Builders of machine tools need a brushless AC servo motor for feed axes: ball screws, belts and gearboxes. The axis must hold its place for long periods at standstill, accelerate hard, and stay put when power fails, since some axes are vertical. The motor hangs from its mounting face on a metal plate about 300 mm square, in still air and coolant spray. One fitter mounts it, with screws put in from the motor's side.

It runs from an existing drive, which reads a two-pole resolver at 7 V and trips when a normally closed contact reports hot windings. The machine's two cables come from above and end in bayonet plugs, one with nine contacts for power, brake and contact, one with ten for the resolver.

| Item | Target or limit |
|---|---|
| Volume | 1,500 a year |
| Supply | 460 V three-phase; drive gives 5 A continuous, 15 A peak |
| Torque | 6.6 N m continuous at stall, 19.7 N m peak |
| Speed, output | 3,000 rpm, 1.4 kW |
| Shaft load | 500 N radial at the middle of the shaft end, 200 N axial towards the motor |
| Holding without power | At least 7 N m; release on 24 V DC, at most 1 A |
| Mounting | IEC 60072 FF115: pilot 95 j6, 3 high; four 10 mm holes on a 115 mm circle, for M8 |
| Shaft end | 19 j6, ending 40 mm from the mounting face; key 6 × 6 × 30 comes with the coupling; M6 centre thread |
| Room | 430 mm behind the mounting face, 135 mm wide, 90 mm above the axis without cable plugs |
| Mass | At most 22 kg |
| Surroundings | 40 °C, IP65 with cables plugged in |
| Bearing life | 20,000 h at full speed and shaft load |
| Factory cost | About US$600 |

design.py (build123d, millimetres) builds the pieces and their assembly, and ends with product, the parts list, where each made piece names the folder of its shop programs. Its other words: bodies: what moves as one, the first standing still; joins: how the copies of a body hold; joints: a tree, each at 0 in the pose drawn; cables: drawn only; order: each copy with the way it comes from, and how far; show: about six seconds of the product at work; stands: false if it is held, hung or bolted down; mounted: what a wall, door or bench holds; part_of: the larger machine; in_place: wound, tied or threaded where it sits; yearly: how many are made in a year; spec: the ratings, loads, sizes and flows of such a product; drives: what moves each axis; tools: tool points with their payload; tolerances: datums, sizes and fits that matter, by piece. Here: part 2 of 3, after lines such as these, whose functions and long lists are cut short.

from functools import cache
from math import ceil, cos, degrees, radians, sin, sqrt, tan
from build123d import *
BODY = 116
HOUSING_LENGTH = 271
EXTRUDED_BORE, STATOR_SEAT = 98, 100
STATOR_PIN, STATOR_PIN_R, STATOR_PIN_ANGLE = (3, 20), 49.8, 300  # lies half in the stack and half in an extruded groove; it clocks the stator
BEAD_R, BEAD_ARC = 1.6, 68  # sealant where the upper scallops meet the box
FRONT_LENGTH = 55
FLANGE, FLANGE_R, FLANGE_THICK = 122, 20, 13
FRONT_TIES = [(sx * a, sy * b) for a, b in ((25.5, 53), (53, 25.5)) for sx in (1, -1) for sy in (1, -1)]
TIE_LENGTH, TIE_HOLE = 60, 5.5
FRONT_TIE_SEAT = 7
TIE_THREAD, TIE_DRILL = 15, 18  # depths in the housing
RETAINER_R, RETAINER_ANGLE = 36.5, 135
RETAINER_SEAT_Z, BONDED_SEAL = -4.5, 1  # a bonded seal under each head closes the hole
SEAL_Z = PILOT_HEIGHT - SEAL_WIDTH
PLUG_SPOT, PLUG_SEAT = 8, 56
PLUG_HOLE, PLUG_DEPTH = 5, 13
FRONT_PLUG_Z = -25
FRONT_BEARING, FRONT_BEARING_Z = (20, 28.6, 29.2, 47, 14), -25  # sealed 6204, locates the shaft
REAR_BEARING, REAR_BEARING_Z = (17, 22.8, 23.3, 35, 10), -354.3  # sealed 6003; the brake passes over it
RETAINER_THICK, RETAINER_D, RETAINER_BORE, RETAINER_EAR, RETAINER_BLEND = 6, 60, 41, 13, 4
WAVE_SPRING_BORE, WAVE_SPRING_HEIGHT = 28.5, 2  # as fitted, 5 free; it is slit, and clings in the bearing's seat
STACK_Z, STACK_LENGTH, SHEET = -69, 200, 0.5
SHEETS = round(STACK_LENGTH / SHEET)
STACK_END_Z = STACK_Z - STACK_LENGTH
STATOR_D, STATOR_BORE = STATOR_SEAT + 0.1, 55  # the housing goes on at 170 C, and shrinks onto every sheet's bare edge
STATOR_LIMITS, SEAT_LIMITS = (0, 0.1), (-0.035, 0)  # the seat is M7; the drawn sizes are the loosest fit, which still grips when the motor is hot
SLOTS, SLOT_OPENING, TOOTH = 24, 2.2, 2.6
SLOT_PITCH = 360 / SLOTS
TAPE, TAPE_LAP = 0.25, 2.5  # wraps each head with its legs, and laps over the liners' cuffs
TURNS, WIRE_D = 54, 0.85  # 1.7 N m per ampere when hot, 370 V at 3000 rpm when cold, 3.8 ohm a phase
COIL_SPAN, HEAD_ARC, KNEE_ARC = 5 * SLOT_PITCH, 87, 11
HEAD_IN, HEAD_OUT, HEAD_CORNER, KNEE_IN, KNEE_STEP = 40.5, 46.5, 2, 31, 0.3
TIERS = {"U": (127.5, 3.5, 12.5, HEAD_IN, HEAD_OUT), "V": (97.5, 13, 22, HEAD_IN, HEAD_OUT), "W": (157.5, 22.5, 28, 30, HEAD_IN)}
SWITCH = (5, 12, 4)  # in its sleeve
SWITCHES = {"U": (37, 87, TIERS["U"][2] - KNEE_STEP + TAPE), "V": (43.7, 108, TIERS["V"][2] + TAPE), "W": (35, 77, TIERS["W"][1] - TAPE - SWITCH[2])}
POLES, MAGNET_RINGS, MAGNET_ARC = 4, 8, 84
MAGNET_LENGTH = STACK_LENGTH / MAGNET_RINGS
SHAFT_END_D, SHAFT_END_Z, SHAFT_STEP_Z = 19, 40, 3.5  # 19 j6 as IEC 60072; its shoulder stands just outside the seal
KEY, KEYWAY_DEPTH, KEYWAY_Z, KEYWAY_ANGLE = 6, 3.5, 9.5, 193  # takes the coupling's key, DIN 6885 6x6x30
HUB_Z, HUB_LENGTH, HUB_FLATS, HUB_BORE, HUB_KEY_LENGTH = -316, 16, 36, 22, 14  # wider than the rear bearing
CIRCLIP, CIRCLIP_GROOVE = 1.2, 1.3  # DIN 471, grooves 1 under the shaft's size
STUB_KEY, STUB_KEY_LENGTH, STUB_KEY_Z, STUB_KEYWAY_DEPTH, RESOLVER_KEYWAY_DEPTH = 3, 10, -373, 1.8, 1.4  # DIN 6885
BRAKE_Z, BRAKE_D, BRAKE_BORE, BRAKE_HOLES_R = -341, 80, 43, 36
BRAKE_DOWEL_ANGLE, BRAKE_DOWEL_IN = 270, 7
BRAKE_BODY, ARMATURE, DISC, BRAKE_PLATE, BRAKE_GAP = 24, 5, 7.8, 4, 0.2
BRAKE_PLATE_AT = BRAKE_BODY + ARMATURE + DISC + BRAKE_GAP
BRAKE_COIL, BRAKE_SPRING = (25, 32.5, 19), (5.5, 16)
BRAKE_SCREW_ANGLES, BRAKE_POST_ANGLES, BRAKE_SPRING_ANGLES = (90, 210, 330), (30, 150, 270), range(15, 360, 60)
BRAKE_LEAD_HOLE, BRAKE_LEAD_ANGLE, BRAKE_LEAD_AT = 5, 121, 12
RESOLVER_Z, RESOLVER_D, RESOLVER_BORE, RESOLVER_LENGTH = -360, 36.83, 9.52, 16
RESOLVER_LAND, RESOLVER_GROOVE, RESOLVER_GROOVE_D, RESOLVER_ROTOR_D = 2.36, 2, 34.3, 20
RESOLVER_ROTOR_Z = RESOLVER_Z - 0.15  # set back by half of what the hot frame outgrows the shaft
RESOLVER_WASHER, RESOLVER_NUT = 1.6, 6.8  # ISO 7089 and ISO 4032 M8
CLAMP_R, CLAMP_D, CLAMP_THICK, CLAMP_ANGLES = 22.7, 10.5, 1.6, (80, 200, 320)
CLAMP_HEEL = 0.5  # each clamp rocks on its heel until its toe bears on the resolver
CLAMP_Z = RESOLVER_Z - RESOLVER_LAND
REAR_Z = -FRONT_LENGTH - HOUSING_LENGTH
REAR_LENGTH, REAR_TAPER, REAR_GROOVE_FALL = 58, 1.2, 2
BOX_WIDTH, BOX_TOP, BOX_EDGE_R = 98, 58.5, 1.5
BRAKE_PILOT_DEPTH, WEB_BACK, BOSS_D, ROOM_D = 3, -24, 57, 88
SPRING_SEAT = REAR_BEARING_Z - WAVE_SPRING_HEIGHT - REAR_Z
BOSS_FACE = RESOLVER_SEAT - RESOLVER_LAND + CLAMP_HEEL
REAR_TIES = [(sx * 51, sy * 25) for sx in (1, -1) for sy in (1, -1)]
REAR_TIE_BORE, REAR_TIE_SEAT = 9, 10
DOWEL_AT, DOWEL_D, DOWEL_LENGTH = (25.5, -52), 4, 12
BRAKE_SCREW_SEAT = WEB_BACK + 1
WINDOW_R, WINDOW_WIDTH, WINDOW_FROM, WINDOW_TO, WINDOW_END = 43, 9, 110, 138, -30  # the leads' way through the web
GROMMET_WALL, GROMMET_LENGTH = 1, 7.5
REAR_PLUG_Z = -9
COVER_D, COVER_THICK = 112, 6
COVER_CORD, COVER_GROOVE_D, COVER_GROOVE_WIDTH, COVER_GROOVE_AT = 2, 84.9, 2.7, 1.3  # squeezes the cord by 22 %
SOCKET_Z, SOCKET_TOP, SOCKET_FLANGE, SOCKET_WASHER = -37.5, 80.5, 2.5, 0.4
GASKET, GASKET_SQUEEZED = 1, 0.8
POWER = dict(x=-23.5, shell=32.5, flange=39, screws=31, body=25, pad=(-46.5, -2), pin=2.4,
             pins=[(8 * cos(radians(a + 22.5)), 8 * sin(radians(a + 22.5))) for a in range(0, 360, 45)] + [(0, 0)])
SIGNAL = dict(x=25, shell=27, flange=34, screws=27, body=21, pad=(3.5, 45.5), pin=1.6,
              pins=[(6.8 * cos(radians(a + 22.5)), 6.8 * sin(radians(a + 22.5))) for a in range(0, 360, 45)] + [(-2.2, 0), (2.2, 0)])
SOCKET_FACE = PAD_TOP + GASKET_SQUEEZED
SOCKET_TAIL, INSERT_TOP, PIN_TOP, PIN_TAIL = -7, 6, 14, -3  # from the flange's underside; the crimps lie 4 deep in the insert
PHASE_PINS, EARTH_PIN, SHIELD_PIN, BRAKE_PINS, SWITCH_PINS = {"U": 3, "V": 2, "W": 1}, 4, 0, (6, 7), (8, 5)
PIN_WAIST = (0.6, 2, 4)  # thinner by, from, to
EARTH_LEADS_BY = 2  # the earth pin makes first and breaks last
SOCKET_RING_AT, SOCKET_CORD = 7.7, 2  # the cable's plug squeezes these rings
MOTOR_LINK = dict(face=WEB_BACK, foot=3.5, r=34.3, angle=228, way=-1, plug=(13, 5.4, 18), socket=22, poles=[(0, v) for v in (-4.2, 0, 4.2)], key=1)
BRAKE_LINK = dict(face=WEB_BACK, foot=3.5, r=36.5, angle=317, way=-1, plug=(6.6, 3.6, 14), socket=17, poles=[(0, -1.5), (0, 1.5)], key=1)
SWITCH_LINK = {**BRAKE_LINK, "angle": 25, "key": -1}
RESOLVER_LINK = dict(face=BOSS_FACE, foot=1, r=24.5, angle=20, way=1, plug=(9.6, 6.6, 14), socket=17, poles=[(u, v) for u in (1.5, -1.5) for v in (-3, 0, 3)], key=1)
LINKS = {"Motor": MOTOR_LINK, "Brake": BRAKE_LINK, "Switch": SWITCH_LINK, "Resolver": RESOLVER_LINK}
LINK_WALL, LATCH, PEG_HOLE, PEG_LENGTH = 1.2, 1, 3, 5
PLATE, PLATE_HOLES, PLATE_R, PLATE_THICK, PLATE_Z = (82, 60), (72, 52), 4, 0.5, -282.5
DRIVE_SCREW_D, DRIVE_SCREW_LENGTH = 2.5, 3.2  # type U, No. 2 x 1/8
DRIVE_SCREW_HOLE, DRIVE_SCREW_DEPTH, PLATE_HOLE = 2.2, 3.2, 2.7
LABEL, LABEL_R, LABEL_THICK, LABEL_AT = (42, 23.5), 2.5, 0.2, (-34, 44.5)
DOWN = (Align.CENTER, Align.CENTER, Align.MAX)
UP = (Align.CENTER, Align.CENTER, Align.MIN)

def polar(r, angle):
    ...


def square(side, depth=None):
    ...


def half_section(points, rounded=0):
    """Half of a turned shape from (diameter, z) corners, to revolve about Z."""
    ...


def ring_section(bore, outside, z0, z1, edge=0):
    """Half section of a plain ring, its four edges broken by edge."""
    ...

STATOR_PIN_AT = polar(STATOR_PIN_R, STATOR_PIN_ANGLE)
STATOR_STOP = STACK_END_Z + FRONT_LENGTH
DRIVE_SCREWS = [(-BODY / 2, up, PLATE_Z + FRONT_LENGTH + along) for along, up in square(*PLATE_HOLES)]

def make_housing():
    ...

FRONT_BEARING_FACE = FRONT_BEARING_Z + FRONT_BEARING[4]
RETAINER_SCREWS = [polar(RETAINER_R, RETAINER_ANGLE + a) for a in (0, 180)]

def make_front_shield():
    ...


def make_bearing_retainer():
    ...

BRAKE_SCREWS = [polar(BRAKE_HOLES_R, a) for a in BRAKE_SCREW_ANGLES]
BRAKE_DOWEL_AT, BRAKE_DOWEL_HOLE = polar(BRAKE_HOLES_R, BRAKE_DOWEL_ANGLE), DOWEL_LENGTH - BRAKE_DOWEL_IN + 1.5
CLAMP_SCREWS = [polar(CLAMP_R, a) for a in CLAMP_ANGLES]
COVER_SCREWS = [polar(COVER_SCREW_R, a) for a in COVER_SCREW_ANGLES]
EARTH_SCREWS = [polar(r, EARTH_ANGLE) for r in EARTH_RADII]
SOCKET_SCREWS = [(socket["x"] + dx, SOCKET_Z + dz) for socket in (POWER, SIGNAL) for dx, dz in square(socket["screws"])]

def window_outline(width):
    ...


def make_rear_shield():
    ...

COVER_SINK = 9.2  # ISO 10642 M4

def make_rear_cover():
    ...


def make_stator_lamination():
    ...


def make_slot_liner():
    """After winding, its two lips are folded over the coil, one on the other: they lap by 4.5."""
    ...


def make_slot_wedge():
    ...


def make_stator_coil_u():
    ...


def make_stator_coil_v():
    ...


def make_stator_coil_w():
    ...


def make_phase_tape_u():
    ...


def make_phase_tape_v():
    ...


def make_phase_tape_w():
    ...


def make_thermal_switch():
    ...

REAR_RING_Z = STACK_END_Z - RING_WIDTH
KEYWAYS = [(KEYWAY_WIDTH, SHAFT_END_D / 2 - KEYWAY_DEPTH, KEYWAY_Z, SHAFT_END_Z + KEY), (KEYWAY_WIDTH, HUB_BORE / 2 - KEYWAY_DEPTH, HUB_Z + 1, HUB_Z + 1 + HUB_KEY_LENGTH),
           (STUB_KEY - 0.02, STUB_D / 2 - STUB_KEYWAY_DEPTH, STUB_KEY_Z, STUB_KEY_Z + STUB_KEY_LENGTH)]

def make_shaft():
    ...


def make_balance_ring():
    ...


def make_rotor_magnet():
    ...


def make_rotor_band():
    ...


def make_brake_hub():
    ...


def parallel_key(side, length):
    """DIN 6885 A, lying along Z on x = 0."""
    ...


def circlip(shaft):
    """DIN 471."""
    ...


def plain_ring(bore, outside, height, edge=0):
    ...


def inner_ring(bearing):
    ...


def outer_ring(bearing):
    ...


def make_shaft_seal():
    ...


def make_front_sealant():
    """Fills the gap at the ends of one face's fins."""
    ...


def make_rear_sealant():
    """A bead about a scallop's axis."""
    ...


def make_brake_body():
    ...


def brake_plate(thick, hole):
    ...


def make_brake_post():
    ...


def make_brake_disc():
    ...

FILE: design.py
def make_resolver_stator():
    with BuildPart() as stator:
        revolve(ring_section(RESOLVER_ROTOR_D + 0.6, RESOLVER_D, 0, RESOLVER_LENGTH), Axis.Z)
        for z in (RESOLVER_LAND, RESOLVER_LENGTH - RESOLVER_LAND - RESOLVER_GROOVE):
            revolve(ring_section(RESOLVER_GROOVE_D, RESOLVER_D + 1, z, z + RESOLVER_GROOVE), Axis.Z, mode=Mode.SUBTRACT)
    return stator.part


def make_resolver_rotor():
    with BuildPart() as rotor:
        revolve(ring_section(RESOLVER_BORE, RESOLVER_ROTOR_D, 0, RESOLVER_LENGTH, 0.3), Axis.Z)
        Box(RESOLVER_BORE / 2 + RESOLVER_KEYWAY_DEPTH, STUB_KEY, RESOLVER_LENGTH, align=(Align.MIN, Align.CENTER, Align.MIN), mode=Mode.SUBTRACT)
    return rotor.part


def make_resolver_clamp():
    with BuildPart() as clamp:
        with BuildSketch(Plane.XY.offset(-CLAMP_HEEL)):
            Circle(CLAMP_D / 2)
            Circle(1.6, mode=Mode.SUBTRACT)
            with Locations((4, 0)):
                Rectangle(3, CLAMP_D, align=(Align.MIN, Align.CENTER), mode=Mode.SUBTRACT)
        extrude(amount=CLAMP_HEEL + CLAMP_THICK)
        with Locations((2, 0)):
            Box(CLAMP_D, CLAMP_D, CLAMP_HEEL, align=(Align.MAX, Align.CENTER, Align.MAX), mode=Mode.SUBTRACT)
    return clamp.part


def flange_plate(socket, middle, screw_hole):
    with BuildSketch() as plate:
        RectangleRounded(socket["flange"], socket["flange"], 3)
        if middle:
            Circle(middle / 2, mode=Mode.SUBTRACT)
        with Locations(*square(socket["screws"])):
            Circle(screw_hole / 2, mode=Mode.SUBTRACT)
    return plate.sketch


def receptacle(socket):
    """Square-flange bayonet receptacle; z = 0 under its flange."""
    shell, top, pin = socket["shell"], SOCKET_TOP - SOCKET_FACE, contact(socket)
    ring_low, ring_high = SOCKET_RING_AT - SOCKET_CORD / 2, SOCKET_RING_AT + SOCKET_CORD / 2
    with BuildPart() as body:
        extrude(flange_plate(socket, 0, 3.3), amount=SOCKET_FLANGE)
        revolve(half_section([(0, SOCKET_TAIL), (socket["body"] - 2, SOCKET_TAIL), (socket["body"] - 1, SOCKET_TAIL + 0.5), (socket["body"] - 1, 1), (shell - 0.5, 1), (shell - 0.5, ring_low), (shell - 2.5, ring_low),
                              (shell - 2.5, ring_high), (shell, ring_high), (shell, top - 0.5), (shell - 1, top), (shell - 3.4, top), (shell - 4.4, top - 0.5), (shell - 4.4, INSERT_TOP), (0, INSERT_TOP)]), Axis.Z)
        with Locations((0, 0, top - 6.5)), PolarLocations(shell / 2, 3, start_angle=225):
            Sphere(1)
        with Locations((0, shell / 2 - 2.3, INSERT_TOP)):  # polarising key
            Box(2, 1.6, top - INSERT_TOP - 2, align=UP)
        with Locations(*socket["pins"]):
            add(pin, mode=Mode.SUBTRACT)
        with Locations(*[(*xy, SOCKET_TAIL) for xy in socket["pins"]]):
            Cylinder(socket["pin"] / 2, PIN_TAIL - SOCKET_TAIL, align=UP, mode=Mode.SUBTRACT)
    return body.part


def contact(socket, top=PIN_TOP):
    """The insert holds it by its waist."""
    d, (less, z0, z1) = socket["pin"], PIN_WAIST
    with BuildPart() as pin:
        revolve(half_section([(0, PIN_TAIL), (d, PIN_TAIL), (d, top - d / 2), (d / 2, top), (0, top)]), Axis.Z)
        revolve(ring_section(d - less, d + 1, z0, z1), Axis.Z, mode=Mode.SUBTRACT)
    return pin.part


def link_half_length(link):
    """Of the mated pair; half of the plug is inside the socket."""
    return (link["socket"] + link["plug"][2] / 2) / 2


def link_middle(link):
    return link["foot"] + LINK_WALL + link["plug"][0] / 2


def plug_section(link, x, play=0):
    """With the rib that lets it into its own socket only, one way round."""
    wide, thick, _ = link["plug"]
    with BuildSketch(Plane.YZ.offset(x)) as section:
        with Locations((0, link_middle(link))):
            Rectangle(thick + play, wide + play)
        with Locations((link["key"] * thick / 4, link_middle(link) - wide / 2)):
            Rectangle(1 + play, 1.2 + play)
    return section.sketch


def link_plug(link):
    """Lies along X, its wires toward -X, and stands where its socket holds it; the contacts inside are not drawn"""
    wide, _, length = link["plug"]
    back = -link_half_length(link)
    top = link_middle(link) + wide / 2
    arm, catch = top + LINK_WALL + LATCH, back + length / 2 + 3
    with BuildPart() as plug:
        extrude(plug_section(link, back), amount=length, dir=(1, 0, 0))
        with BuildSketch(Plane.XZ):
            Polygon((back + 2, top), (back + 3.5, top), (back + 3.5, arm), (catch, arm), (catch, arm - 0.7), (catch + 0.6, arm - 0.7), (catch + 2, arm + LATCH), (back + 2, arm + LATCH), align=None)
        extrude(amount=1.5, both=True)
    return plug.part


def link_socket(link):
    """Its foot stands on z = 0, and its peg in a drilled hole."""
    wide, thick, length = link["plug"]
    mouth = link_half_length(link) - link["socket"]
    top = link_middle(link) + wide / 2 + LINK_WALL
    with BuildPart() as socket:
        with Locations((mouth, 0, link["foot"])):
            Box(link["socket"], thick + 2 * LINK_WALL, wide + 2 * LINK_WALL, align=(Align.MIN, Align.CENTER, Align.MIN))
        extrude(plug_section(link, mouth, 0.1), amount=length / 2, dir=(1, 0, 0), mode=Mode.SUBTRACT)
        with BuildSketch(Plane.XZ):
            Polygon((mouth + 1, top), (mouth + 2.9, top), (mouth + 2.9, top + 0.9), align=None)
        extrude(amount=1.5, both=True)
        revolve(half_section([(0, link["foot"]), (PEG_HOLE + 2, link["foot"]), (PEG_HOLE + 2, 0), *shank(PEG_HOLE - 0.1, PEG_LENGTH)]), Axis.Z)
    return socket.part


GASKET_HOLE = 3.2


def gasket(socket):
    """At its free thickness, about its middle plane."""
    with BuildPart() as sheet:
        extrude(flange_plate(socket, socket["body"] + 1, GASKET_HOLE), amount=GASKET / 2, both=True)
    return sheet.part


def make_power_gasket():
    return gasket(POWER)


def make_signal_gasket():
    return gasket(SIGNAL)


def o_ring(bore, cord):
    with BuildPart() as ring:
        Torus((bore + cord) / 2, cord / 2)
    return ring.part


def make_window_grommet():
    outside, inside = window_outline(WINDOW_WIDTH), window_outline(WINDOW_WIDTH - 2 * GROMMET_WALL)
    with BuildPart() as grommet:
        extrude(outside, amount=GROMMET_LENGTH, dir=(0, 0, -1))
        extrude(inside, amount=GROMMET_LENGTH, dir=(0, 0, -1), mode=Mode.SUBTRACT)
    return grommet.part


LUG_THICK, LUG_REACH, LOCK_WASHER = 0.8, 13, 0.5


def make_earth_terminal():
    with BuildPart() as lug:
        with BuildSketch():
            Circle(4)
            Rectangle(4, 8, align=(Align.CENTER, Align.MIN))
            Circle(2.15, mode=Mode.SUBTRACT)
        extrude(amount=LUG_THICK)
        with Locations(Location((0, LUG_REACH, 2.1), (-90, 0, 0))):
            Cylinder(2, 7, align=DOWN)
    return lug.part


def make_inspection_plug():
    """Its hollow shank is squeezed by a quarter of its wall."""
    with BuildPart() as plug:
        revolve(half_section([(0, 0), (PLUG_HOLE - 2.4, 0), (PLUG_HOLE - 2.4, -7), (PLUG_HOLE - 1, -7), (PLUG_HOLE + 0.8, -6), (PLUG_HOLE + 0.8, 0), (7, 0), (7, 3.2), (6, 3.8), (0, 3.8)]), Axis.Z)
    return plug.part


def make_nameplate():
    with BuildPart() as plate:
        with BuildSketch():
            RectangleRounded(*PLATE, PLATE_R)
            with Locations(*square(*PLATE_HOLES)):
                Circle(PLATE_HOLE / 2, mode=Mode.SUBTRACT)
        extrude(amount=PLATE_THICK)
    return plate.part


def make_label():
    with BuildPart() as label:
        with BuildSketch():
            RectangleRounded(*LABEL, LABEL_R)
        extrude(amount=LABEL_THICK)
    return label.part


def make_warning_label():
    """Cut with the label's die, and printed with the hot-surface sign."""
    return make_label()


def shank(d, length):
    return [(d, 0), (d, 0.12 * d - length), (0.76 * d, -length), (0, -length)]


def cap_screw(d, length):
    """ISO 4762."""
    head, key = {4: (7, 3), 5: (8.5, 4)}[d]
    with BuildPart() as screw:
        revolve(half_section([(0, d), (head - 0.2 * d, d), (head, 0.9 * d), (head, 0), *shank(d, length)]), Axis.Z)
        with BuildSketch(Plane.XY.offset(d)):
            RegularPolygon(key / 2, 6, major_radius=False)
        extrude(amount=-0.55 * d, mode=Mode.SUBTRACT)
    return screw.part


def pan_screw(d, length, head, height, recess=True):
    """ISO 7045, or a round-headed drive screw."""
    with BuildPart() as screw:
        revolve(half_section([(0, height), (0.57 * head, height), (0.86 * head, 0.75 * height), (head, 0.45 * height), (head, 0), *shank(d, length)]), Axis.Z)
        if recess:
            with Locations((0, 0, height)), PolarLocations(0, 2, angular_range=180):
                Box(0.5 * head, 0.12 * head, 0.55 * height, align=DOWN, mode=Mode.SUBTRACT)
    return screw.part


def make_cover_screw():
    """ISO 10642 M4x12."""
    with BuildPart() as screw:
        revolve(half_section([(0, 0), (8.96, 0), (4, -2.48), *shank(4, 12)[1:]]), Axis.Z)
        with BuildSketch():
            RegularPolygon(1.25, 6, major_radius=False)
        extrude(amount=-1.76, mode=Mode.SUBTRACT)
    return screw.part


def make_resolver_nut():
    """ISO 4032 M8."""
    with BuildPart() as nut:
        with BuildSketch():
            RegularPolygon(6.5, 6, major_radius=False)
        extrude(amount=RESOLVER_NUT)
        revolve(half_section([(8, 0), (13, 0), (15.2, 0.8), (15.2, RESOLVER_NUT - 0.8), (13, RESOLVER_NUT), (8, RESOLVER_NUT)]), Axis.Z, mode=Mode.INTERSECT)
    return nut.part


# ================================================================ Places

AXIS_HEIGHT = FLANGE / 2
MOTOR = Location(Plane((0, 0, AXIS_HEIGHT), x_dir=(0, 1, 0), z_dir=(1, 0, 0)))


def at(z, xy=(0, 0), turn=0):
    """A piece whose own Z points to the shaft's end."""
    return MOTOR * Pos(*xy, z) * Rot(0, 0, turn)


def backward(z, xy=(0, 0), turn=0):
    """A piece whose own Z points to the rear."""
    return at(z, xy, turn) * Rot(180, 0, 0)


def upright(x, y, z):
    """A piece that stands on top of the motor."""
    return MOTOR * Pos(x, y, z) * Rot(-90, 0, 0)


def on_rotor(z, x=0, turn=0):
    return at(z, turn=KEYWAY_ANGLE + turn) * Pos(x, 0, 0)


def on_socket(socket, height=0):
    return upright(socket["x"], SOCKET_FACE + height, REAR_Z + SOCKET_Z)


def on_side(x, y, z):
    """A piece that lies on the nameplate's side, its own X along the motor."""
    return MOTOR * Location(Plane((x, y, z), x_dir=(0, 0, 1), z_dir=(-1, 0, 0)))


def on_link(link):
    return backward(REAR_Z + link["face"], polar(link["r"], link["angle"]), link["angle"] + 90 * link["way"])


def on_coils(phase, place=at):
    return [place(STACK_MIDDLE_Z, turn=TIERS[phase][0] + k * 360 / POLES) for k in range(POLES)]


def on_heads(phase):
    """The four front heads, then the four rear ones."""
    return on_coils(phase) + on_coils(phase, backward)


STACK_MIDDLE_Z = STACK_Z - STACK_LENGTH / 2
BACK_Z = REAR_Z - REAR_LENGTH
BOX_SLOPE = REAR_TAPER / REAR_LENGTH
LABEL_PLACE = MOTOR * Location(Plane((-BOX_WIDTH / 2 - LABEL_AT[0] * BOX_SLOPE, LABEL_AT[1], REAR_Z + LABEL_AT[0]), x_dir=(-BOX_SLOPE, 0, 1), z_dir=(-1, 0, -BOX_SLOPE)))
WARNING_PLACE = MOTOR * Location(Plane((BOX_WIDTH / 2 + LABEL_AT[0] * BOX_SLOPE, LABEL_AT[1], REAR_Z + LABEL_AT[0]), x_dir=(-BOX_SLOPE, 0, -1), z_dir=(1, 0, -BOX_SLOPE)))  # the box's other side
SKEW = SLOT_PITCH / MAGNET_RINGS  # a fixture in the keyway places the magnets, their rings staggered through one slot pitch

if __name__ == "__main__":
    lamination, liner, wedge, switch = make_stator_lamination(), make_slot_liner(), make_slot_wedge(), make_thermal_switch()
    tape_u, tape_v, tape_w, front_sealant, rear_sealant = make_phase_tape_u(), make_phase_tape_v(), make_phase_tape_w(), make_front_sealant(), make_rear_sealant()
    coil_u, coil_v, coil_w, magnet, balance_ring = make_stator_coil_u(), make_stator_coil_v(), make_stator_coil_w(), make_rotor_magnet(), make_balance_ring()
    tie_screw, retainer_screw, brake_screw, cover_screw = cap_screw(5, TIE_LENGTH), cap_screw(5, 30), cap_screw(4, 16), make_cover_screw()
    socket_screw, clamp_screw, drive_screw = pan_screw(3, 10, 5.6, 2.4), pan_screw(3, 6, 5.6, 2.4), pan_screw(DRIVE_SCREW_D, DRIVE_SCREW_LENGTH, 4.1, 1.5, recess=False)
    post, spring, clamp, plug = make_brake_post(), plain_ring(3.5, *BRAKE_SPRING), make_resolver_clamp(), make_inspection_plug()
    power_pin, signal_pin, washer = contact(POWER), contact(SIGNAL), plain_ring(3.2, 6, SOCKET_WASHER)
    dowel = Cylinder(DOWEL_D / 2, DOWEL_LENGTH, align=UP)
    bonded_seal, lug, lock_washer, earth_screw = plain_ring(5, 9, BONDED_SEAL), make_earth_terminal(), plain_ring(4.3, 8, LOCK_WASHER), pan_screw(4, 8, 8, 3.1)
    assembly = Compound(children=[
        at(-FRONT_LENGTH) * make_housing(),  # Housing-1
        at(0) * make_front_shield(),  # Front shield-1
        at(REAR_Z) * make_rear_shield(),  # Rear shield-1
        at(BACK_Z) * make_rear_cover(),  # Rear cover-1
        *[at(STACK_END_Z + k * SHEET) * lamination for k in range(SHEETS)],  # Stator lamination
        *[at(STACK_MIDDLE_Z, turn=k * SLOT_PITCH) * liner for k in range(SLOTS)],  # Slot liner
        *[at(STACK_MIDDLE_Z, turn=k * SLOT_PITCH) * wedge for k in range(SLOTS)],  # Slot wedge
        *[place * coil_u for place in on_coils("U")],  # Stator coil U
        *[place * coil_v for place in on_coils("V")],  # Stator coil V
        *[place * coil_w for place in on_coils("W")],  # Stator coil W
        *[place * tape_u for place in on_heads("U")],  # Phase tape U
        *[place * tape_v for place in on_heads("V")],  # Phase tape V
        *[place * tape_w for place in on_heads("W")],  # Phase tape W
        *[at(STACK_END_Z - start, polar(r, angle), angle) * switch for r, angle, start in SWITCHES.values()],  # Thermal switch
        at(STACK_Z - STATOR_PIN[1], STATOR_PIN_AT) * plain_ring(STATOR_PIN[0] - 1.2, *STATOR_PIN, 0.2),  # Stator pin-1
        on_rotor(0) * make_shaft(),  # Shaft-1
        *[on_rotor(z) * balance_ring for z in (STACK_Z, REAR_RING_Z)],  # Balance ring
        *[on_rotor(STACK_Z - (ring + 1) * MAGNET_LENGTH, turn=ring * SKEW + pole * 360 / POLES) * magnet for ring in range(MAGNET_RINGS) for pole in range(POLES)],  # Rotor magnet
        on_rotor(STACK_END_Z) * make_rotor_band(),  # Rotor band-1
        on_rotor(KEYWAYS[1][2], KEYWAYS[1][1]) * parallel_key(KEY, HUB_KEY_LENGTH),  # Hub key-1
        on_rotor(KEYWAYS[2][2], KEYWAYS[2][1]) * parallel_key(STUB_KEY, STUB_KEY_LENGTH),  # Resolver key-1
        on_rotor(HUB_Z) * make_brake_hub(),  # Brake hub-1
        on_rotor(HUB_Z - CIRCLIP) * circlip(HUB_BORE),  # Hub circlip-1
        on_rotor(FRONT_BEARING_FACE) * circlip(FRONT_BEARING[0]),  # Bearing circlip-1
        at(FRONT_BEARING_Z) * inner_ring(FRONT_BEARING),  # Front bearing inner ring-1
        at(FRONT_BEARING_Z) * outer_ring(FRONT_BEARING),  # Front bearing outer ring-1
        at(REAR_BEARING_Z) * inner_ring(REAR_BEARING),  # Rear bearing inner ring-1
        at(REAR_BEARING_Z) * outer_ring(REAR_BEARING),  # Rear bearing outer ring-1
        at(FRONT_BEARING_Z - RETAINER_THICK, turn=RETAINER_ANGLE) * make_bearing_retainer(),  # Bearing retainer-1
        *[at(RETAINER_SEAT_Z, xy) * bonded_seal for xy in RETAINER_SCREWS],  # Bonded seal
        *[at(RETAINER_SEAT_Z + BONDED_SEAL, xy) * retainer_screw for xy in RETAINER_SCREWS],  # Retainer screw
        at(REAR_Z + SPRING_SEAT) * plain_ring(WAVE_SPRING_BORE, REAR_BEARING[3], WAVE_SPRING_HEIGHT),  # Wave spring-1
        at(SEAL_Z) * make_shaft_seal(),  # Shaft seal-1
        *[at(-FRONT_TIE_SEAT, xy) * tie_screw for xy in FRONT_TIES],  # Tie screw
        *[backward(BACK_Z + REAR_TIE_SEAT, xy) * tie_screw for xy in REAR_TIES],  # Tie screw
        at(REAR_Z - DOWEL_LENGTH / 2, DOWEL_AT) * dowel,  # Dowel-1
        at(BRAKE_Z + BRAKE_DOWEL_IN - DOWEL_LENGTH, BRAKE_DOWEL_AT) * dowel,  # Dowel-2
        *[at(-FRONT_LENGTH, turn=a) * front_sealant for a in range(0, 360, 90)],  # Front sealant
        *[at(REAR_Z, (x, BODY / 2), a) * rear_sealant for x, a in ((BODY / 2, 180), (-BODY / 2, -BEAD_ARC))],  # Rear sealant
        at(BRAKE_Z) * make_brake_body(),  # Brake body-1
        at(BRAKE_Z + BRAKE_BODY - BRAKE_COIL[2]) * plain_ring(2 * BRAKE_COIL[0], 2 * BRAKE_COIL[1], BRAKE_COIL[2] - 0.5),  # Brake coil-1
        *[at(BRAKE_Z + BRAKE_BODY - BRAKE_SPRING[1], polar(BRAKE_HOLES_R, a)) * spring for a in BRAKE_SPRING_ANGLES],  # Brake spring
        at(BRAKE_Z + BRAKE_BODY) * brake_plate(ARMATURE, 6.2),  # Brake armature-1
        on_rotor(BRAKE_Z + BRAKE_BODY + ARMATURE + BRAKE_GAP / 2) * make_brake_disc(),  # Brake disc-1
        at(BRAKE_Z + BRAKE_PLATE_AT) * brake_plate(BRAKE_PLATE, 4),  # Brake plate-1
        *[at(BRAKE_Z + BRAKE_BODY, polar(BRAKE_HOLES_R, a)) * post for a in BRAKE_POST_ANGLES],  # Brake post
        *[backward(REAR_Z + BRAKE_SCREW_SEAT, xy) * brake_screw for xy in BRAKE_SCREWS],  # Brake screw
        backward(RESOLVER_Z) * make_resolver_stator(),  # Resolver stator-1
        backward(RESOLVER_ROTOR_Z, turn=KEYWAY_ANGLE) * make_resolver_rotor(),  # Resolver rotor-1
        backward(RESOLVER_ROTOR_Z - RESOLVER_LENGTH) * plain_ring(8.4, 16, RESOLVER_WASHER),  # Resolver washer-1
        backward(RESOLVER_ROTOR_Z - RESOLVER_LENGTH - RESOLVER_WASHER) * make_resolver_nut(),  # Resolver nut-1
        *[backward(CLAMP_Z, polar(CLAMP_R, a), a) * clamp for a in CLAMP_ANGLES],  # Resolver clamp
        *[backward(CLAMP_Z - CLAMP_THICK, xy) * clamp_screw for xy in CLAMP_SCREWS],  # Clamp screw
        *[backward(REAR_Z + BOSS_FACE, xy, 180) * lug for xy in EARTH_SCREWS],  # Earth terminal
        *[backward(REAR_Z + BOSS_FACE - LUG_THICK, xy) * lock_washer for xy in EARTH_SCREWS],  # Earth washer
        *[backward(REAR_Z + BOSS_FACE - LUG_THICK - LOCK_WASHER, xy) * earth_screw for xy in EARTH_SCREWS],  # Earth screw
        at(BRAKE_Z - 0.5) * make_window_grommet(),  # Window grommet-1
        on_link(MOTOR_LINK) * link_plug(MOTOR_LINK),  # Motor plug-1
        on_link(MOTOR_LINK) * link_socket(MOTOR_LINK),  # Motor socket-1
        on_link(BRAKE_LINK) * link_plug(BRAKE_LINK),  # Brake plug-1
        on_link(BRAKE_LINK) * link_socket(BRAKE_LINK),  # Brake socket-1
        on_link(SWITCH_LINK) * link_plug(SWITCH_LINK),  # Switch plug-1
        on_link(SWITCH_LINK) * link_socket(SWITCH_LINK),  # Switch socket-1
        on_link(RESOLVER_LINK) * link_plug(RESOLVER_LINK),  # Resolver plug-1
        on_link(RESOLVER_LINK) * link_socket(RESOLVER_LINK),  # Resolver socket-1
        at(BACK_Z + COVER_GROOVE_AT + COVER_GROOVE_WIDTH / 2) * o_ring(84.5, COVER_CORD),  # Cover O-ring-1
        *[backward(BACK_Z - COVER_THICK + (COVER_SINK - 8.96) / 2, xy) * cover_screw for xy in COVER_SCREWS],  # Cover screw
        on_socket(POWER, -GASKET_SQUEEZED / 2) * make_power_gasket(),  # Power gasket-1
        on_socket(SIGNAL, -GASKET_SQUEEZED / 2) * make_signal_gasket(),  # Signal gasket-1
        on_socket(POWER) * receptacle(POWER),  # Power receptacle-1
        on_socket(SIGNAL) * receptacle(SIGNAL),  # Signal receptacle-1
        *[on_socket(POWER) * Pos(*xy) * power_pin for k, xy in enumerate(POWER["pins"]) if k != EARTH_PIN],  # Power contact
        on_socket(POWER) * Pos(*POWER["pins"][EARTH_PIN]) * contact(POWER, PIN_TOP + EARTH_LEADS_BY),  # Earth contact-1
        *[on_socket(SIGNAL) * Pos(*xy) * signal_pin for xy in SIGNAL["pins"]],  # Signal contact
        on_socket(POWER, SOCKET_RING_AT) * o_ring(POWER["shell"] - 2.5, SOCKET_CORD),  # Power O-ring-1
        on_socket(SIGNAL, SOCKET_RING_AT) * o_ring(SIGNAL["shell"] - 2.5, SOCKET_CORD),  # Signal O-ring-1
        *[upright(x, SOCKET_FACE + SOCKET_FLANGE, REAR_Z + z) * washer for x, z in SOCKET_SCREWS],  # Receptacle washer
        *[upright(x, SOCKET_FACE + SOCKET_FLANGE + SOCKET_WASHER, REAR_Z + z) * socket_screw for x, z in SOCKET_SCREWS],  # Receptacle screw
        *[upright(0, PLUG_SEAT, z) * plug for z in (FRONT_PLUG_Z, REAR_Z + REAR_PLUG_Z)],  # Inspection plug
        on_side(-BODY / 2, 0, PLATE_Z) * make_nameplate(),  # Nameplate-1
        *[on_side(x - PLATE_THICK, y, z - FRONT_LENGTH) * drive_screw for x, y, z in DRIVE_SCREWS],  # Drive screw
        LABEL_PLACE * make_label(),  # Label-1
        WARNING_PLACE * make_warning_label(),  # Warning label-1
    ])


# ================================================================ Wiring

def world(x, y, z):
    return [round(z, 2), round(x, 2), round(y + AXIS_HEIGHT, 2)]


def lead(d, colour, *way):
    """A wire through (point, heading) pairs of the motor frame."""
    return {"d": d, "finish": f"{colour} plastic", "through": [["frame", world(*p), [round(h[2], 3), round(h[0], 3), round(h[1], 3)]] for p, h in way]}


UPWARD = (0, 1, 0)
LANE_R = 43.5  # the leads run between the brake and the shield, then through the window

# Behind the web they go up to two thirds of the way round the hub before they reach their plugs: with this slack they are threaded before the shield goes on.
# Each lead: its angle in the window, its radius and z round the hub; the radius and z of the pigtail that goes on from its socket to the power receptacle
PHASE_WAYS = {"U": (136, (30.4, -30.5), (40.8, -41.5)), "V": (132.5, (30.4, -32.5), (40.8, -43.7)), "W": (129, (30.4, -34.5), (40.8, -45.9))}
BRAKE_WAYS = [(122, (32.4, -29.5), (33.5, -47.5)), (119.5, (32.4, -31), (32, -47.5))]
SWITCH_WAYS = [(114, (36, -29), (36.5, -47.5)), (111.5, (36, -30.5), (35, -47.5))]
PIGTAILS_RISE_AT, WELL_Y, WELL_Z = 160, 43, -41  # where the pigtails leave their arcs, and where they gather in the well
PHASE_COLOURS, BRAKE_COLOURS = {"U": "brown", "V": "black", "W": "blue"}, ("red", "black")
RESOLVER_WIRES = (("#e09090", 7), ("#efe6a0", 0), ("red", 1), ("yellow", 4), ("blue", 3), ("black", 2))  # colour and signal pin
RESOLVER_LEADS_AT, RESOLVER_LEAD_PITCH, RESOLVER_LANE_R = 283, 3.4, 28.5
BETWEEN_HEADS = (HEAD_IN, TIERS["V"][2] + TAPE)  # the gap between the round edges of the V and W heads


def ray(r, angle, z, out=0, about=0, rearward=0):
    """A point and its heading, both in polar terms."""
    size = sqrt(out ** 2 + about ** 2 + rearward ** 2)
    (ox, oy), (ax, ay) = polar(out / size, angle), polar(about / size, angle + 90)
    return (*polar(r, angle), z), (ox + ax, oy + ay, -rearward / size)


def around(r, z, start, end):
    """Along an arc in the rear shield."""
    steps = ceil(abs(end - start) / 40)
    return [ray(r, start + (end - start) * k / steps, REAR_Z + z, about=end - start) for k in range(steps + 1)]


def pole(link, number, side):
    """Where a wire enters a plug (side -1) or leaves its socket (side 1)."""
    u, v = link["poles"][number]
    (x, y), (dx, dy) = polar(link["r"] + u, link["angle"]), polar(1, link["angle"] + 90 * link["way"])
    along = side * link_half_length(link)
    return (x + along * dx, y + along * dy, REAR_Z + link["face"] - link_middle(link) - v), (dx, dy, 0)


def up_to(socket, pin):
    """Up the well, behind the leads that come through the window, and into a contact."""
    across, along = socket["pins"][pin]
    x, z = socket["x"] + across, REAR_Z + SOCKET_Z - along
    return [((socket["x"] + 0.8 * across, WELL_Y, REAR_Z + WELL_Z - 0.6 * along), UPWARD), ((x, SOCKET_FACE + SOCKET_TAIL, z), UPWARD), ((x, SOCKET_FACE + PIN_TAIL, z), UPWARD)]


def to_plug(link, number, way):
    """From the lane through the window, round the hub and into a plug."""
    angle, (r, z), _ = way
    reach = degrees(link_half_length(link) / link["r"])
    return [ray(LANE_R, angle, REAR_Z + WEB_BACK + 1.5, rearward=1), ray((LANE_R + r) / 2, angle - 3, REAR_Z + z + 0.5, out=-2, about=-1, rearward=0.4),
            *around(r, z, angle - 18, angle - (angle - link["angle"] - reach - 40) % 360), pole(link, number, -1)]


def pigtail(link, number, way, pin):
    """From a socket up to its pin."""
    r, z = way[2]
    start = PIGTAILS_RISE_AT + (link["angle"] - 50 - PIGTAILS_RISE_AT) % 360
    return [pole(link, number, 1), *around(r, z, start, PIGTAILS_RISE_AT), *up_to(POWER, pin)]


def beyond(r, angle, distance, **heading):
    """At a distance beyond the stack's rear end."""
    return ray(r, angle, STACK_END_Z - distance, **heading)


def in_lane(way):
    return ray(LANE_R, way[0], HUB_Z, rearward=1)


def phase_lead(phase):
    """From the outside of the first coil's rear head."""
    way, (_, _, end, _, outer) = PHASE_WAYS[phase], TIERS[phase]
    start = [beyond(outer + TAPE + 1, way[0], distance, rearward=1) for distance in (end - 3, TIERS["W"][2])] if phase != "V" else [beyond(LANE_R, way[0], end, rearward=1)]
    return [*start, in_lane(way), *to_plug(MOTOR_LINK, list(TIERS).index(phase), way)]


def brake_lead(number):
    way = BRAKE_WAYS[number]
    return [*(ray(r, way[0], BRAKE_Z + BRAKE_LEAD_AT, out=1) for r in (BRAKE_COIL[1], BRAKE_D / 2 - 1.2)), ray(LANE_R, way[0], BRAKE_Z + 7, rearward=1), *to_plug(BRAKE_LINK, number, way)]


def switch_back(phase, angle):
    r, _, start = SWITCHES[phase]
    return beyond(r, angle, start + SWITCH[2], rearward=1)


def switch_side(phase, angle, side, out):
    r, _, start = SWITCHES[phase]
    return beyond(r + side * SWITCH[0] / 2, angle, start + SWITCH[2] / 2, out=out)


def between_heads(angle):
    return beyond(BETWEEN_HEADS[0], angle, BETWEEN_HEADS[1], out=9, rearward=8)


def resolver_lead(number):
    """With enough slack to turn the resolver's stator for phasing."""
    angle, z = RESOLVER_LEADS_AT + number * RESOLVER_LEAD_PITCH, RESOLVER_Z - RESOLVER_LENGTH / 2
    u, v = RESOLVER_LINK["poles"][number]
    return [ray(RESOLVER_D / 2, angle, z, out=1), ray(RESOLVER_LANE_R + u / 2, RESOLVER_LEADS_AT + 40, z - 1 - v / 2, about=1), pole(RESOLVER_LINK, number, -1)]


def earth_lead(pin, screw):
    return [((screw[0], screw[1] + LUG_REACH, REAR_Z + BOSS_FACE - 2.1), UPWARD), *up_to(POWER, pin)]


def head_link(phase, angle, sweep):
    """Wire from one coil's rear head to the next coil's."""
    _, start, end, inner, outer = TIERS[phase]
    return [beyond((inner + outer) / 2, a, (start + end) / 2, about=1) for a in (angle - sweep, angle + sweep)]


def on_head(phase, angle):
    """Where the sleeved star wire meets the end of a phase, on the outside of its rear head."""
    return beyond(TIERS[phase][4] + TAPE + 0.8, angle, TIERS[phase][2] - 3, about=1)


def copies(name, count=1, first=1):
    return [f"{name}-{k}" for k in range(first, first + count)]


def put(names, way, travel):
    return {"put": [names] if isinstance(names, str) else names, "from": way, "travel": travel}


def wound(names):
    return {"put": names, "in_place": "wound"}


def mated(name):
    return [f"{name} plug-1", f"{name} socket-1"]


def thread(d, pitch, start, end, male=False):
    return {"male": male, "d": d, "pitch": pitch, "from": list(start), "to": list(end)}


def made(folder, material, finish, **more):
    return {"folder": folder, "material": material, "finish": finish, **more}


def bought(name, material, finish, grams, **more):
    return {"bought": name, "material": material, "finish": finish, "grams": grams, **more}


FRONT, REAR, TOP, SIDE = [1, 0, 0], [-1, 0, 0], [0, 0, 1], [0, -1, 0]
KEY_WAY = [0, *polar(1, KEYWAY_ANGLE)]
BLACK = "#232325 paint"
BRAKE = "spring-applied holding brake 9 N m, 24 V DC 0.9 A, with suppressor diode"
RESOLVER = "frameless brushless resolver size 15, two poles, 7 V"
POWER_SOCKET, SIGNAL_SOCKET = "bayonet receptacle, 9 crimp pins in an insulating insert, leading earth pin, 600 V 23 A, IP65", "bayonet receptacle, 10 crimp pins, 250 V 5 A, IP65"
LINK_NAMES = {"Motor": "latching wire-to-wire connector, 3 poles, 600 V 13 A, 150 C", "Brake": "latching wire-to-wire connector, 2 poles, key A, 600 V 5 A, 150 C",
              "Switch": "latching wire-to-wire connector, 2 poles, key B, 600 V 5 A, 150 C", "Resolver": "latching wire-to-wire connector, 6 poles, 600 V 5 A, 150 C"}
WIRE = f"enamelled copper winding wire {WIRE_D}, class H, {TURNS} turns"
LAMINATIONS, MAGNETS = copies("Stator lamination", SHEETS), copies("Rotor magnet", POLES * MAGNET_RINGS)
COILS = {phase: copies(f"Stator coil {phase}", POLES) for phase in TIERS}
TAPES = {phase: copies(f"Phase tape {phase}", 2 * POLES) for phase in TIERS}
BRAKE_PARTS = ["Brake body-1", "Brake coil-1", *copies("Brake spring", 6), "Brake armature-1", "Brake disc-1", "Brake plate-1", *copies("Brake post", 3)]
POWER_PARTS = ["Power receptacle-1", *copies("Power contact", len(POWER["pins"]) - 1), "Earth contact-1"]
SIGNAL_PARTS = ["Signal receptacle-1", *copies("Signal contact", len(SIGNAL["pins"]))]


COIL_SIDES = [(name, round((TIERS[phase][0] + k * 360 / POLES + side * COIL_SPAN / 2) / SLOT_PITCH) % SLOTS + 1)
              for phase in TIERS for k, name in enumerate(COILS[phase]) for side in (-1, 1)]  # each coil with the numbers of its two slots
WEDGES = {phase: [f"Slot wedge-{slot}" for name, slot in COIL_SIDES if name in COILS[phase]] for phase in TIERS}

LOCKED = [("Tie screw", len(FRONT_TIES + REAR_TIES), "Housing-1"), ("Retainer screw", len(RETAINER_SCREWS), "Bearing retainer-1"), ("Brake screw", len(BRAKE_SCREWS), "Brake body-1"),
          ("Clamp screw", len(CLAMP_SCREWS), "Rear shield-1"), ("Cover screw", len(COVER_SCREWS), "Rear shield-1"), ("Resolver nut", 1, "Shaft-1")]

product = {
    "name": "Brushless AC servo motor with resolver and holding brake",
    "yearly": 1500,
    "pieces": {
        "Housing": made("housing", "aluminium 6063-T6", BLACK, threads=[thread(5, 0.8, (*xy, 0), (*xy, -TIE_THREAD)) for xy in FRONT_TIES]
                        + [thread(5, 0.8, (*xy, -HOUSING_LENGTH), (*xy, TIE_THREAD - HOUSING_LENGTH)) for xy in REAR_TIES]),
        "Front shield": made("front_shield", "aluminium A356", BLACK),  # flange face, pilot and seats are masked and stay bright; one finish is named for the piece
        "Rear shield": made("rear_shield", "aluminium A356", BLACK),
        "Rear cover": made("rear_cover", "aluminium 6061-T6", BLACK),
        "Stator lamination": made("stator_lamination", "electrical steel M400-50A", "dark grey steel"),  # strip with a C5 insulating coat
        "Shaft": made("shaft", "steel C45", "steel"),
        "Balance ring": made("balance_ring", "aluminium 6061-T6", "aluminium"),
        "Brake hub": made("brake_hub", "steel C45", "blackened steel"),
        "Bearing retainer": made("bearing_retainer", "mild steel S235", "zinc steel"),
        "Nameplate": made("nameplate", "aluminium 5052-H32", "#b4b1a0 paint"),
        "Label": made("label", "PET", "#dfe3e4 plastic"),
        "Warning label": made("warning_label", "PET", "#f4c20d plastic"),  # hot surface; the nameplate is printed with the same sign
        "Slot liner": bought("creased aramid paper slot liner 0.25", "aramid paper", "#e8dcb8 plastic", 1.6),
        "Slot wedge": bought("aramid slot wedge 0.5", "aramid paper", "#d9c690 plastic", 0.5),
        **{f"Stator coil {phase}": bought(WIRE, "copper", "copper", 160) for phase in TIERS},  # only the wire is bought; the maker winds it
        **{f"Phase tape {phase}": bought("aramid insulating tape, class H, half lapped to 0.25", "aramid paper", "#efe9d8 plastic", 0.7) for phase in TIERS},  # only the tape is bought; the maker wraps it
        "Thermal switch": bought("thermal switch 150 C, normally closed, 250 V 2.5 A, in an insulating sleeve tested at 4 kV", "PPS", "white plastic", 2),
        "Stator pin": bought("spring pin ISO 8752 3x20", "spring steel", "steel", 0.7),
        "Rotor magnet": bought(f"sintered ferrite arc magnet Y40, 0.45 T, {MAGNET_ARC} degrees x {MAGNET_LENGTH:g}", "ferrite", "#3a3a3c paint", 31.5),
        "Rotor band": bought("glass banding tape in epoxy, wound 0.3 thick", "glass fibre", "#b9a86a plastic", 18),  # only the tape is bought; the maker winds and cures it
        "Hub key": bought("parallel key DIN 6885 A 6x6x14", "steel", "steel", 3.6),
        "Resolver key": bought("parallel key DIN 6885 A 3x3x10", "steel", "steel", 0.7),
        "Hub circlip": bought("circlip DIN 471 22x1.2", "spring steel", "blackened steel", 1.5, flexible=True),
        "Bearing circlip": bought("circlip DIN 471 20x1.2", "spring steel", "blackened steel", 1.3, flexible=True),
        "Front bearing inner ring": {"bought": "BEARING 6204"},  # both bearings are ordered with FKM seals
        "Front bearing outer ring": {"bought": "BEARING 6204"},
        "Rear bearing inner ring": {"bought": "BEARING 6003"},
        "Rear bearing outer ring": {"bought": "BEARING 6003"},
        "Wave spring": bought("slit wave spring that clings in a 35 mm bore, free height 5, 89 N at 2", "spring steel", "blackened steel", 2),
        "Shaft seal": bought("radial shaft seal DIN 3760 20x35x10 FKM", "rubber FKM", "#2f9c94 rubber", 10.5),
        "Front sealant": bought("RTV silicone sealant", "silicone", "#26364f rubber", 0.3),
        "Rear sealant": bought("RTV silicone sealant, bead", "silicone", "#26364f rubber", 0.1),
        "Tie screw": {"bought": f"ISO4762 M5x{TIE_LENGTH}"},
        "Retainer screw": {"bought": "ISO4762 M5x30"},
        "Bonded seal": bought("self-centring bonded seal M5, 5.7x9x1, FKM", "steel", "zinc steel", 0.3),
        "Brake screw": {"bought": "ISO4762 M4x16"},
        "Cover screw": {"bought": "ISO10642 M4x12", "finish": "blackened steel"},
        "Receptacle screw": {"bought": "ISO7045 M3x10", "finish": "blackened steel"},  # set dry, since they carry the shell's earth
        "Receptacle washer": bought("serrated lock washer DIN 6798 A M3", "spring steel", "zinc steel", 0.06),  # its teeth cut through the paint and earth the shell; drawn flat
        "Clamp screw": {"bought": "ISO7045 M3x6"},
        "Earth screw": {"bought": "ISO7045 M4x8"},
        "Earth washer": bought("serrated lock washer DIN 6798 A M4", "spring steel", "zinc steel", 0.15),
        "Dowel": {"bought": f"ISO2338 {DOWEL_D}x{DOWEL_LENGTH}"},
        "Resolver washer": {"bought": "ISO7089 M8"},
        "Resolver nut": {"bought": "ISO4032 M8"},
        "Drive screw": bought("round-head drive screw type U, No. 2 x 1/8", "stainless steel", "steel", 0.2, threads=[thread(DRIVE_SCREW_D, -1, (0, 0, 0), (0, 0, -DRIVE_SCREW_LENGTH), male=True)]),
        "Brake body": bought(BRAKE, "steel", "zinc steel", 520, threads=[thread(4, 0.7, (*xy, 0), (*xy, 11)) for xy in BRAKE_SCREWS]),
        "Brake coil": bought(BRAKE, "copper", "copper", 165),
        "Brake spring": bought(BRAKE, "spring steel", "steel", 1.2),
        "Brake armature": bought(BRAKE, "steel", "steel", 137),
        "Brake disc": bought(BRAKE, "friction lining", "#6b5238 plastic", 41),
        "Brake plate": bought(BRAKE, "steel", "steel", 111),
        "Brake post": bought(BRAKE, "steel", "steel", 4),
        "Resolver stator": bought(RESOLVER, "steel", "steel", 65),
        "Resolver rotor": bought(RESOLVER, "steel", "copper", 25),
        "Resolver clamp": bought("synchro clamp for M3", "stainless steel", "steel", 0.9),
        "Earth terminal": bought("crimp ring terminal M4, 1.5 mm2", "copper", "tin", 1),
        **{f"{name} {half}": bought(LINK_NAMES[name], "PA6-GF30", "#f0ece0 plastic", 3 if name == "Motor" else 1) for name in LINKS for half in ("plug", "socket")},
        "Window grommet": bought("grommet strip 1 x 7.5", "rubber EPDM", "black rubber", 0.6),
        "Cover O-ring": {"bought": f"ORING 84x{COVER_CORD}"},  # FKM; stretched 1 % in its groove, and drawn with its free cord
        "Power receptacle": bought(POWER_SOCKET, "aluminium", "#1b1b1e paint", 38),
        "Power contact": bought(POWER_SOCKET, "brass", "gold", 0.6),
        "Earth contact": bought(POWER_SOCKET, "brass", "gold", 0.7),
        "Signal receptacle": bought(SIGNAL_SOCKET, "aluminium", "#1b1b1e paint", 26),
        "Signal contact": bought(SIGNAL_SOCKET, "brass", "gold", 0.3),
        "Power gasket": bought("receptacle flange gasket 39 x 1, FKM", "rubber FKM", "black rubber", 1.8),
        "Signal gasket": bought("receptacle flange gasket 34 x 1, FKM", "rubber FKM", "black rubber", 1.4),
        "Power O-ring": {"bought": f"ORING 30x{SOCKET_CORD}", "finish": "#c0684a rubber"},  # FKM
        "Signal O-ring": {"bought": f"ORING 24.5x{SOCKET_CORD}", "finish": "#c0684a rubber"},  # FKM
        "Inspection plug": bought("push-in sealing plug for a 5 mm hole, FKM", "rubber FKM", "black rubber", 0.5),
    },
    "tolerances": {  # the stator's shrink fit
        "Housing": {"features": [{"at": [0, STATOR_SEAT / 2, STATOR_STOP + STACK_LENGTH / 2], "size": list(SEAT_LIMITS)}]},
        "Stator lamination": {"features": [{"at": [0, STATOR_D / 2, SHEET / 2], "size": list(STATOR_LIMITS)}]},
    },
    "bodies": {
        "frame": ["Housing-1", "Front shield-1", "Rear shield-1"],
        "rotor": ["Shaft-1", *copies("Balance ring", 2), *MAGNETS, "Rotor band-1", "Hub key-1", "Brake hub-1", "Brake disc-1", "Hub circlip-1",
                  "Bearing circlip-1", "Front bearing inner ring-1", "Rear bearing inner ring-1", "Resolver key-1", "Resolver rotor-1", "Resolver washer-1", "Resolver nut-1"],
    },
    "joins": [
        # before winding, the sheets are rolled with class H bonding epoxy, lined up on a mandrel and cured under 2 MPa into one block; its outside is cleaned to bare metal
        *[[sheet, after, "glue"] for sheet, after in zip(LAMINATIONS, LAMINATIONS[1:])],
        *[[sheet, "Housing-1", "press"] for sheet in (LAMINATIONS[0], LAMINATIONS[-1])],  # the housing grips the bonded stack from its first sheet to its last
        ["Stator pin-1", "Housing-1", "press"],
        # the impregnating varnish, not a glue, bonds the winding and its insulation
        *[[part, LAMINATIONS[0], "glue"] for part in copies("Slot liner", SLOTS)],
        *[[part, f"Slot liner-{slot}", "glue"] for name, slot in COIL_SIDES for part in (name, f"Slot wedge-{slot}")],
        *[[tape, COILS[phase][k % POLES], "glue"] for phase in TIERS for k, tape in enumerate(TAPES[phase])],
        ["Thermal switch-1", TAPES["U"][4], "glue"], ["Thermal switch-2", TAPES["V"][4], "glue"], ["Thermal switch-3", TAPES["W"][7], "glue"],
        *[[part, "Shaft-1", "press"] for part in copies("Balance ring", 2)],  # shrunk on at 170 C
        *[[part, "Shaft-1", "press"] for part in ("Front bearing inner ring-1", "Rear bearing inner ring-1")],
        ["Hub key-1", "Shaft-1", "press"], ["Resolver key-1", "Shaft-1", "press"],
        ["Dowel-1", "Housing-1", "press"], ["Dowel-2", "Brake body-1", "press"],  # m6 pins in H7 holes, drawn at nominal size; each is shut in between two blind holes
        *[[f"{name} socket-1", "Rear shield-1", "glue"] for name in LINKS],  # each peg is set in RTV sealant, which bears the heat and lets go for service
        *[[magnet, "Shaft-1", "glue"] for magnet in MAGNETS],
        *[["Rotor band-1", part, "glue"] for part in (MAGNETS[0], *copies("Balance ring", 2))],
        ["Hub circlip-1", "Shaft-1", "snap"], ["Bearing circlip-1", "Shaft-1", "snap"],
        ["Shaft seal-1", "Front shield-1", "press"],
        ["Inspection plug-1", "Front shield-1", "press"], ["Inspection plug-2", "Rear shield-1", "press"],
        ["Label-1", "Rear shield-1", "glue"], ["Warning label-1", "Rear shield-1", "glue"], ["Window grommet-1", "Rear shield-1", "glue"],
        # RTV sealant closes both spigots, inside the tie screws; the screws do the holding, and draw the bare joint faces metal to metal
        ["Front shield-1", "Housing-1", "glue"], ["Rear shield-1", "Housing-1", "glue"],
        *[[part, "Front shield-1", "glue"] for part in copies("Front sealant", 4)], *[[part, "Housing-1", "glue"] for part in copies("Rear sealant", 2)],
        # thread-locker that hand tools undo
        *[[screw, tapped, "glue"] for name, count, tapped in LOCKED for screw in copies(name, count)],
    ],
    "joints": [{"name": "shaft", "type": "hinge", "on": "frame", "moves": "rotor", "at": world(0, 0, FRONT_BEARING_Z + FRONT_BEARING[4] / 2), "axis": FRONT}],
    "drives": [{"joint": "shaft", "by": [COILS["U"][0], MAGNETS[0]], "rated": 6.6, "peak": 19.7, "speed": 18000, "brake": True}],
    "tools": [{"on": "Shaft-1", "at": world(0, 0, SHAFT_END_Z / 2), "payload_kg": 50}],
    # All rails come from the drive in the cabinet, which also holds the fuses, the current limit and the stop circuit.
    #   460 V three-phase, 3.9 A (11.6 A peak): power pins -> motor connector -> leads U, V, W of 1 mm2 -> four coils in series each -> star point
    #   24 V DC, 0.9 A, from the drive's brake relay: two power pins -> brake connector -> brake coil; the brake holds when this is cut
    #   24 V DC, 10 mA, to the drive's overheat input: two power pins -> switch connector -> the three thermal switches in series
    #   protective earth, cable shield: one power pin each -> a ring terminal each, on bare metal of the rear shield
    #     earth goes on through the bare joint faces to housing and front shield, through shrink fit and pin to the stack, and through screws and serrated washers to the shells
    #   7 V AC, 50 mA excitation (red-white, yellow-white), cosine (red, black), sine (yellow, blue): six signal pins -> resolver connector -> resolver, in twisted pairs
    # Every lead has PTFE insulation for 600 V, so two insulations part 460 V from 24 V everywhere: both leads' own, or phase tape and switch sleeve.
    "cables": [
        *[lead(2, colour, *phase_lead(phase)) for phase, colour in PHASE_COLOURS.items()],
        *[lead(2, colour, *pigtail(MOTOR_LINK, k, PHASE_WAYS[phase], PHASE_PINS[phase])) for k, (phase, colour) in enumerate(PHASE_COLOURS.items())],
        *[lead(1, "brown", *head_link(phase, TIERS[phase][0] + 45 + k * 360 / POLES, 4)) for phase in TIERS for k in range(POLES - 1)],
        lead(1.6, "white", on_head("U", 0), on_head("V", 25)),
        lead(1.6, "white", on_head("V", 25), beyond(HEAD_OUT + TAPE + 0.8, 40, TIERS["W"][2] - 3, about=1), on_head("W", 65)),
        lead(1.2, "white", switch_back("V", SWITCH_WAYS[0][0]), in_lane(SWITCH_WAYS[0]), *to_plug(SWITCH_LINK, 0, SWITCH_WAYS[0])),
        lead(1.2, "white", switch_side("W", 78, 1, 1), between_heads(78), beyond(45.3, 86, TIERS["V"][2] + 1.6, about=1), beyond(45.3, 100.5, TIERS["V"][2] + 1.6, about=1)),
        lead(1.2, "white", switch_side("U", 90, -1, -1), beyond(29.2, 84, SWITCHES["W"][2] - 1, about=-1, rearward=1), switch_side("W", 78, -1, 1)),
        lead(1.2, "white", switch_back("U", 93), between_heads(93), beyond(LANE_R, 100, TIERS["W"][2] + 2, about=1, rearward=1), in_lane(SWITCH_WAYS[1]), *to_plug(SWITCH_LINK, 1, SWITCH_WAYS[1])),
        *[lead(1.2, "white", *pigtail(SWITCH_LINK, k, SWITCH_WAYS[k], pin)) for k, pin in enumerate(SWITCH_PINS)],
        *[lead(1.4, colour, *brake_lead(k)) for k, colour in enumerate(BRAKE_COLOURS)],
        *[lead(1.4, colour, *pigtail(BRAKE_LINK, k, BRAKE_WAYS[k], BRAKE_PINS[k])) for k, colour in enumerate(BRAKE_COLOURS)],
        lead(2, "#7fae2a", *earth_lead(EARTH_PIN, EARTH_SCREWS[0])),
        lead(1.4, "grey", *earth_lead(SHIELD_PIN, EARTH_SCREWS[1])),
        *[lead(1, colour, *resolver_lead(k)) for k, (colour, _) in enumerate(RESOLVER_WIRES)],
        *[lead(1, colour, pole(RESOLVER_LINK, k, 1), *up_to(SIGNAL, pin)) for k, (colour, pin) in enumerate(RESOLVER_WIRES)],
    ],
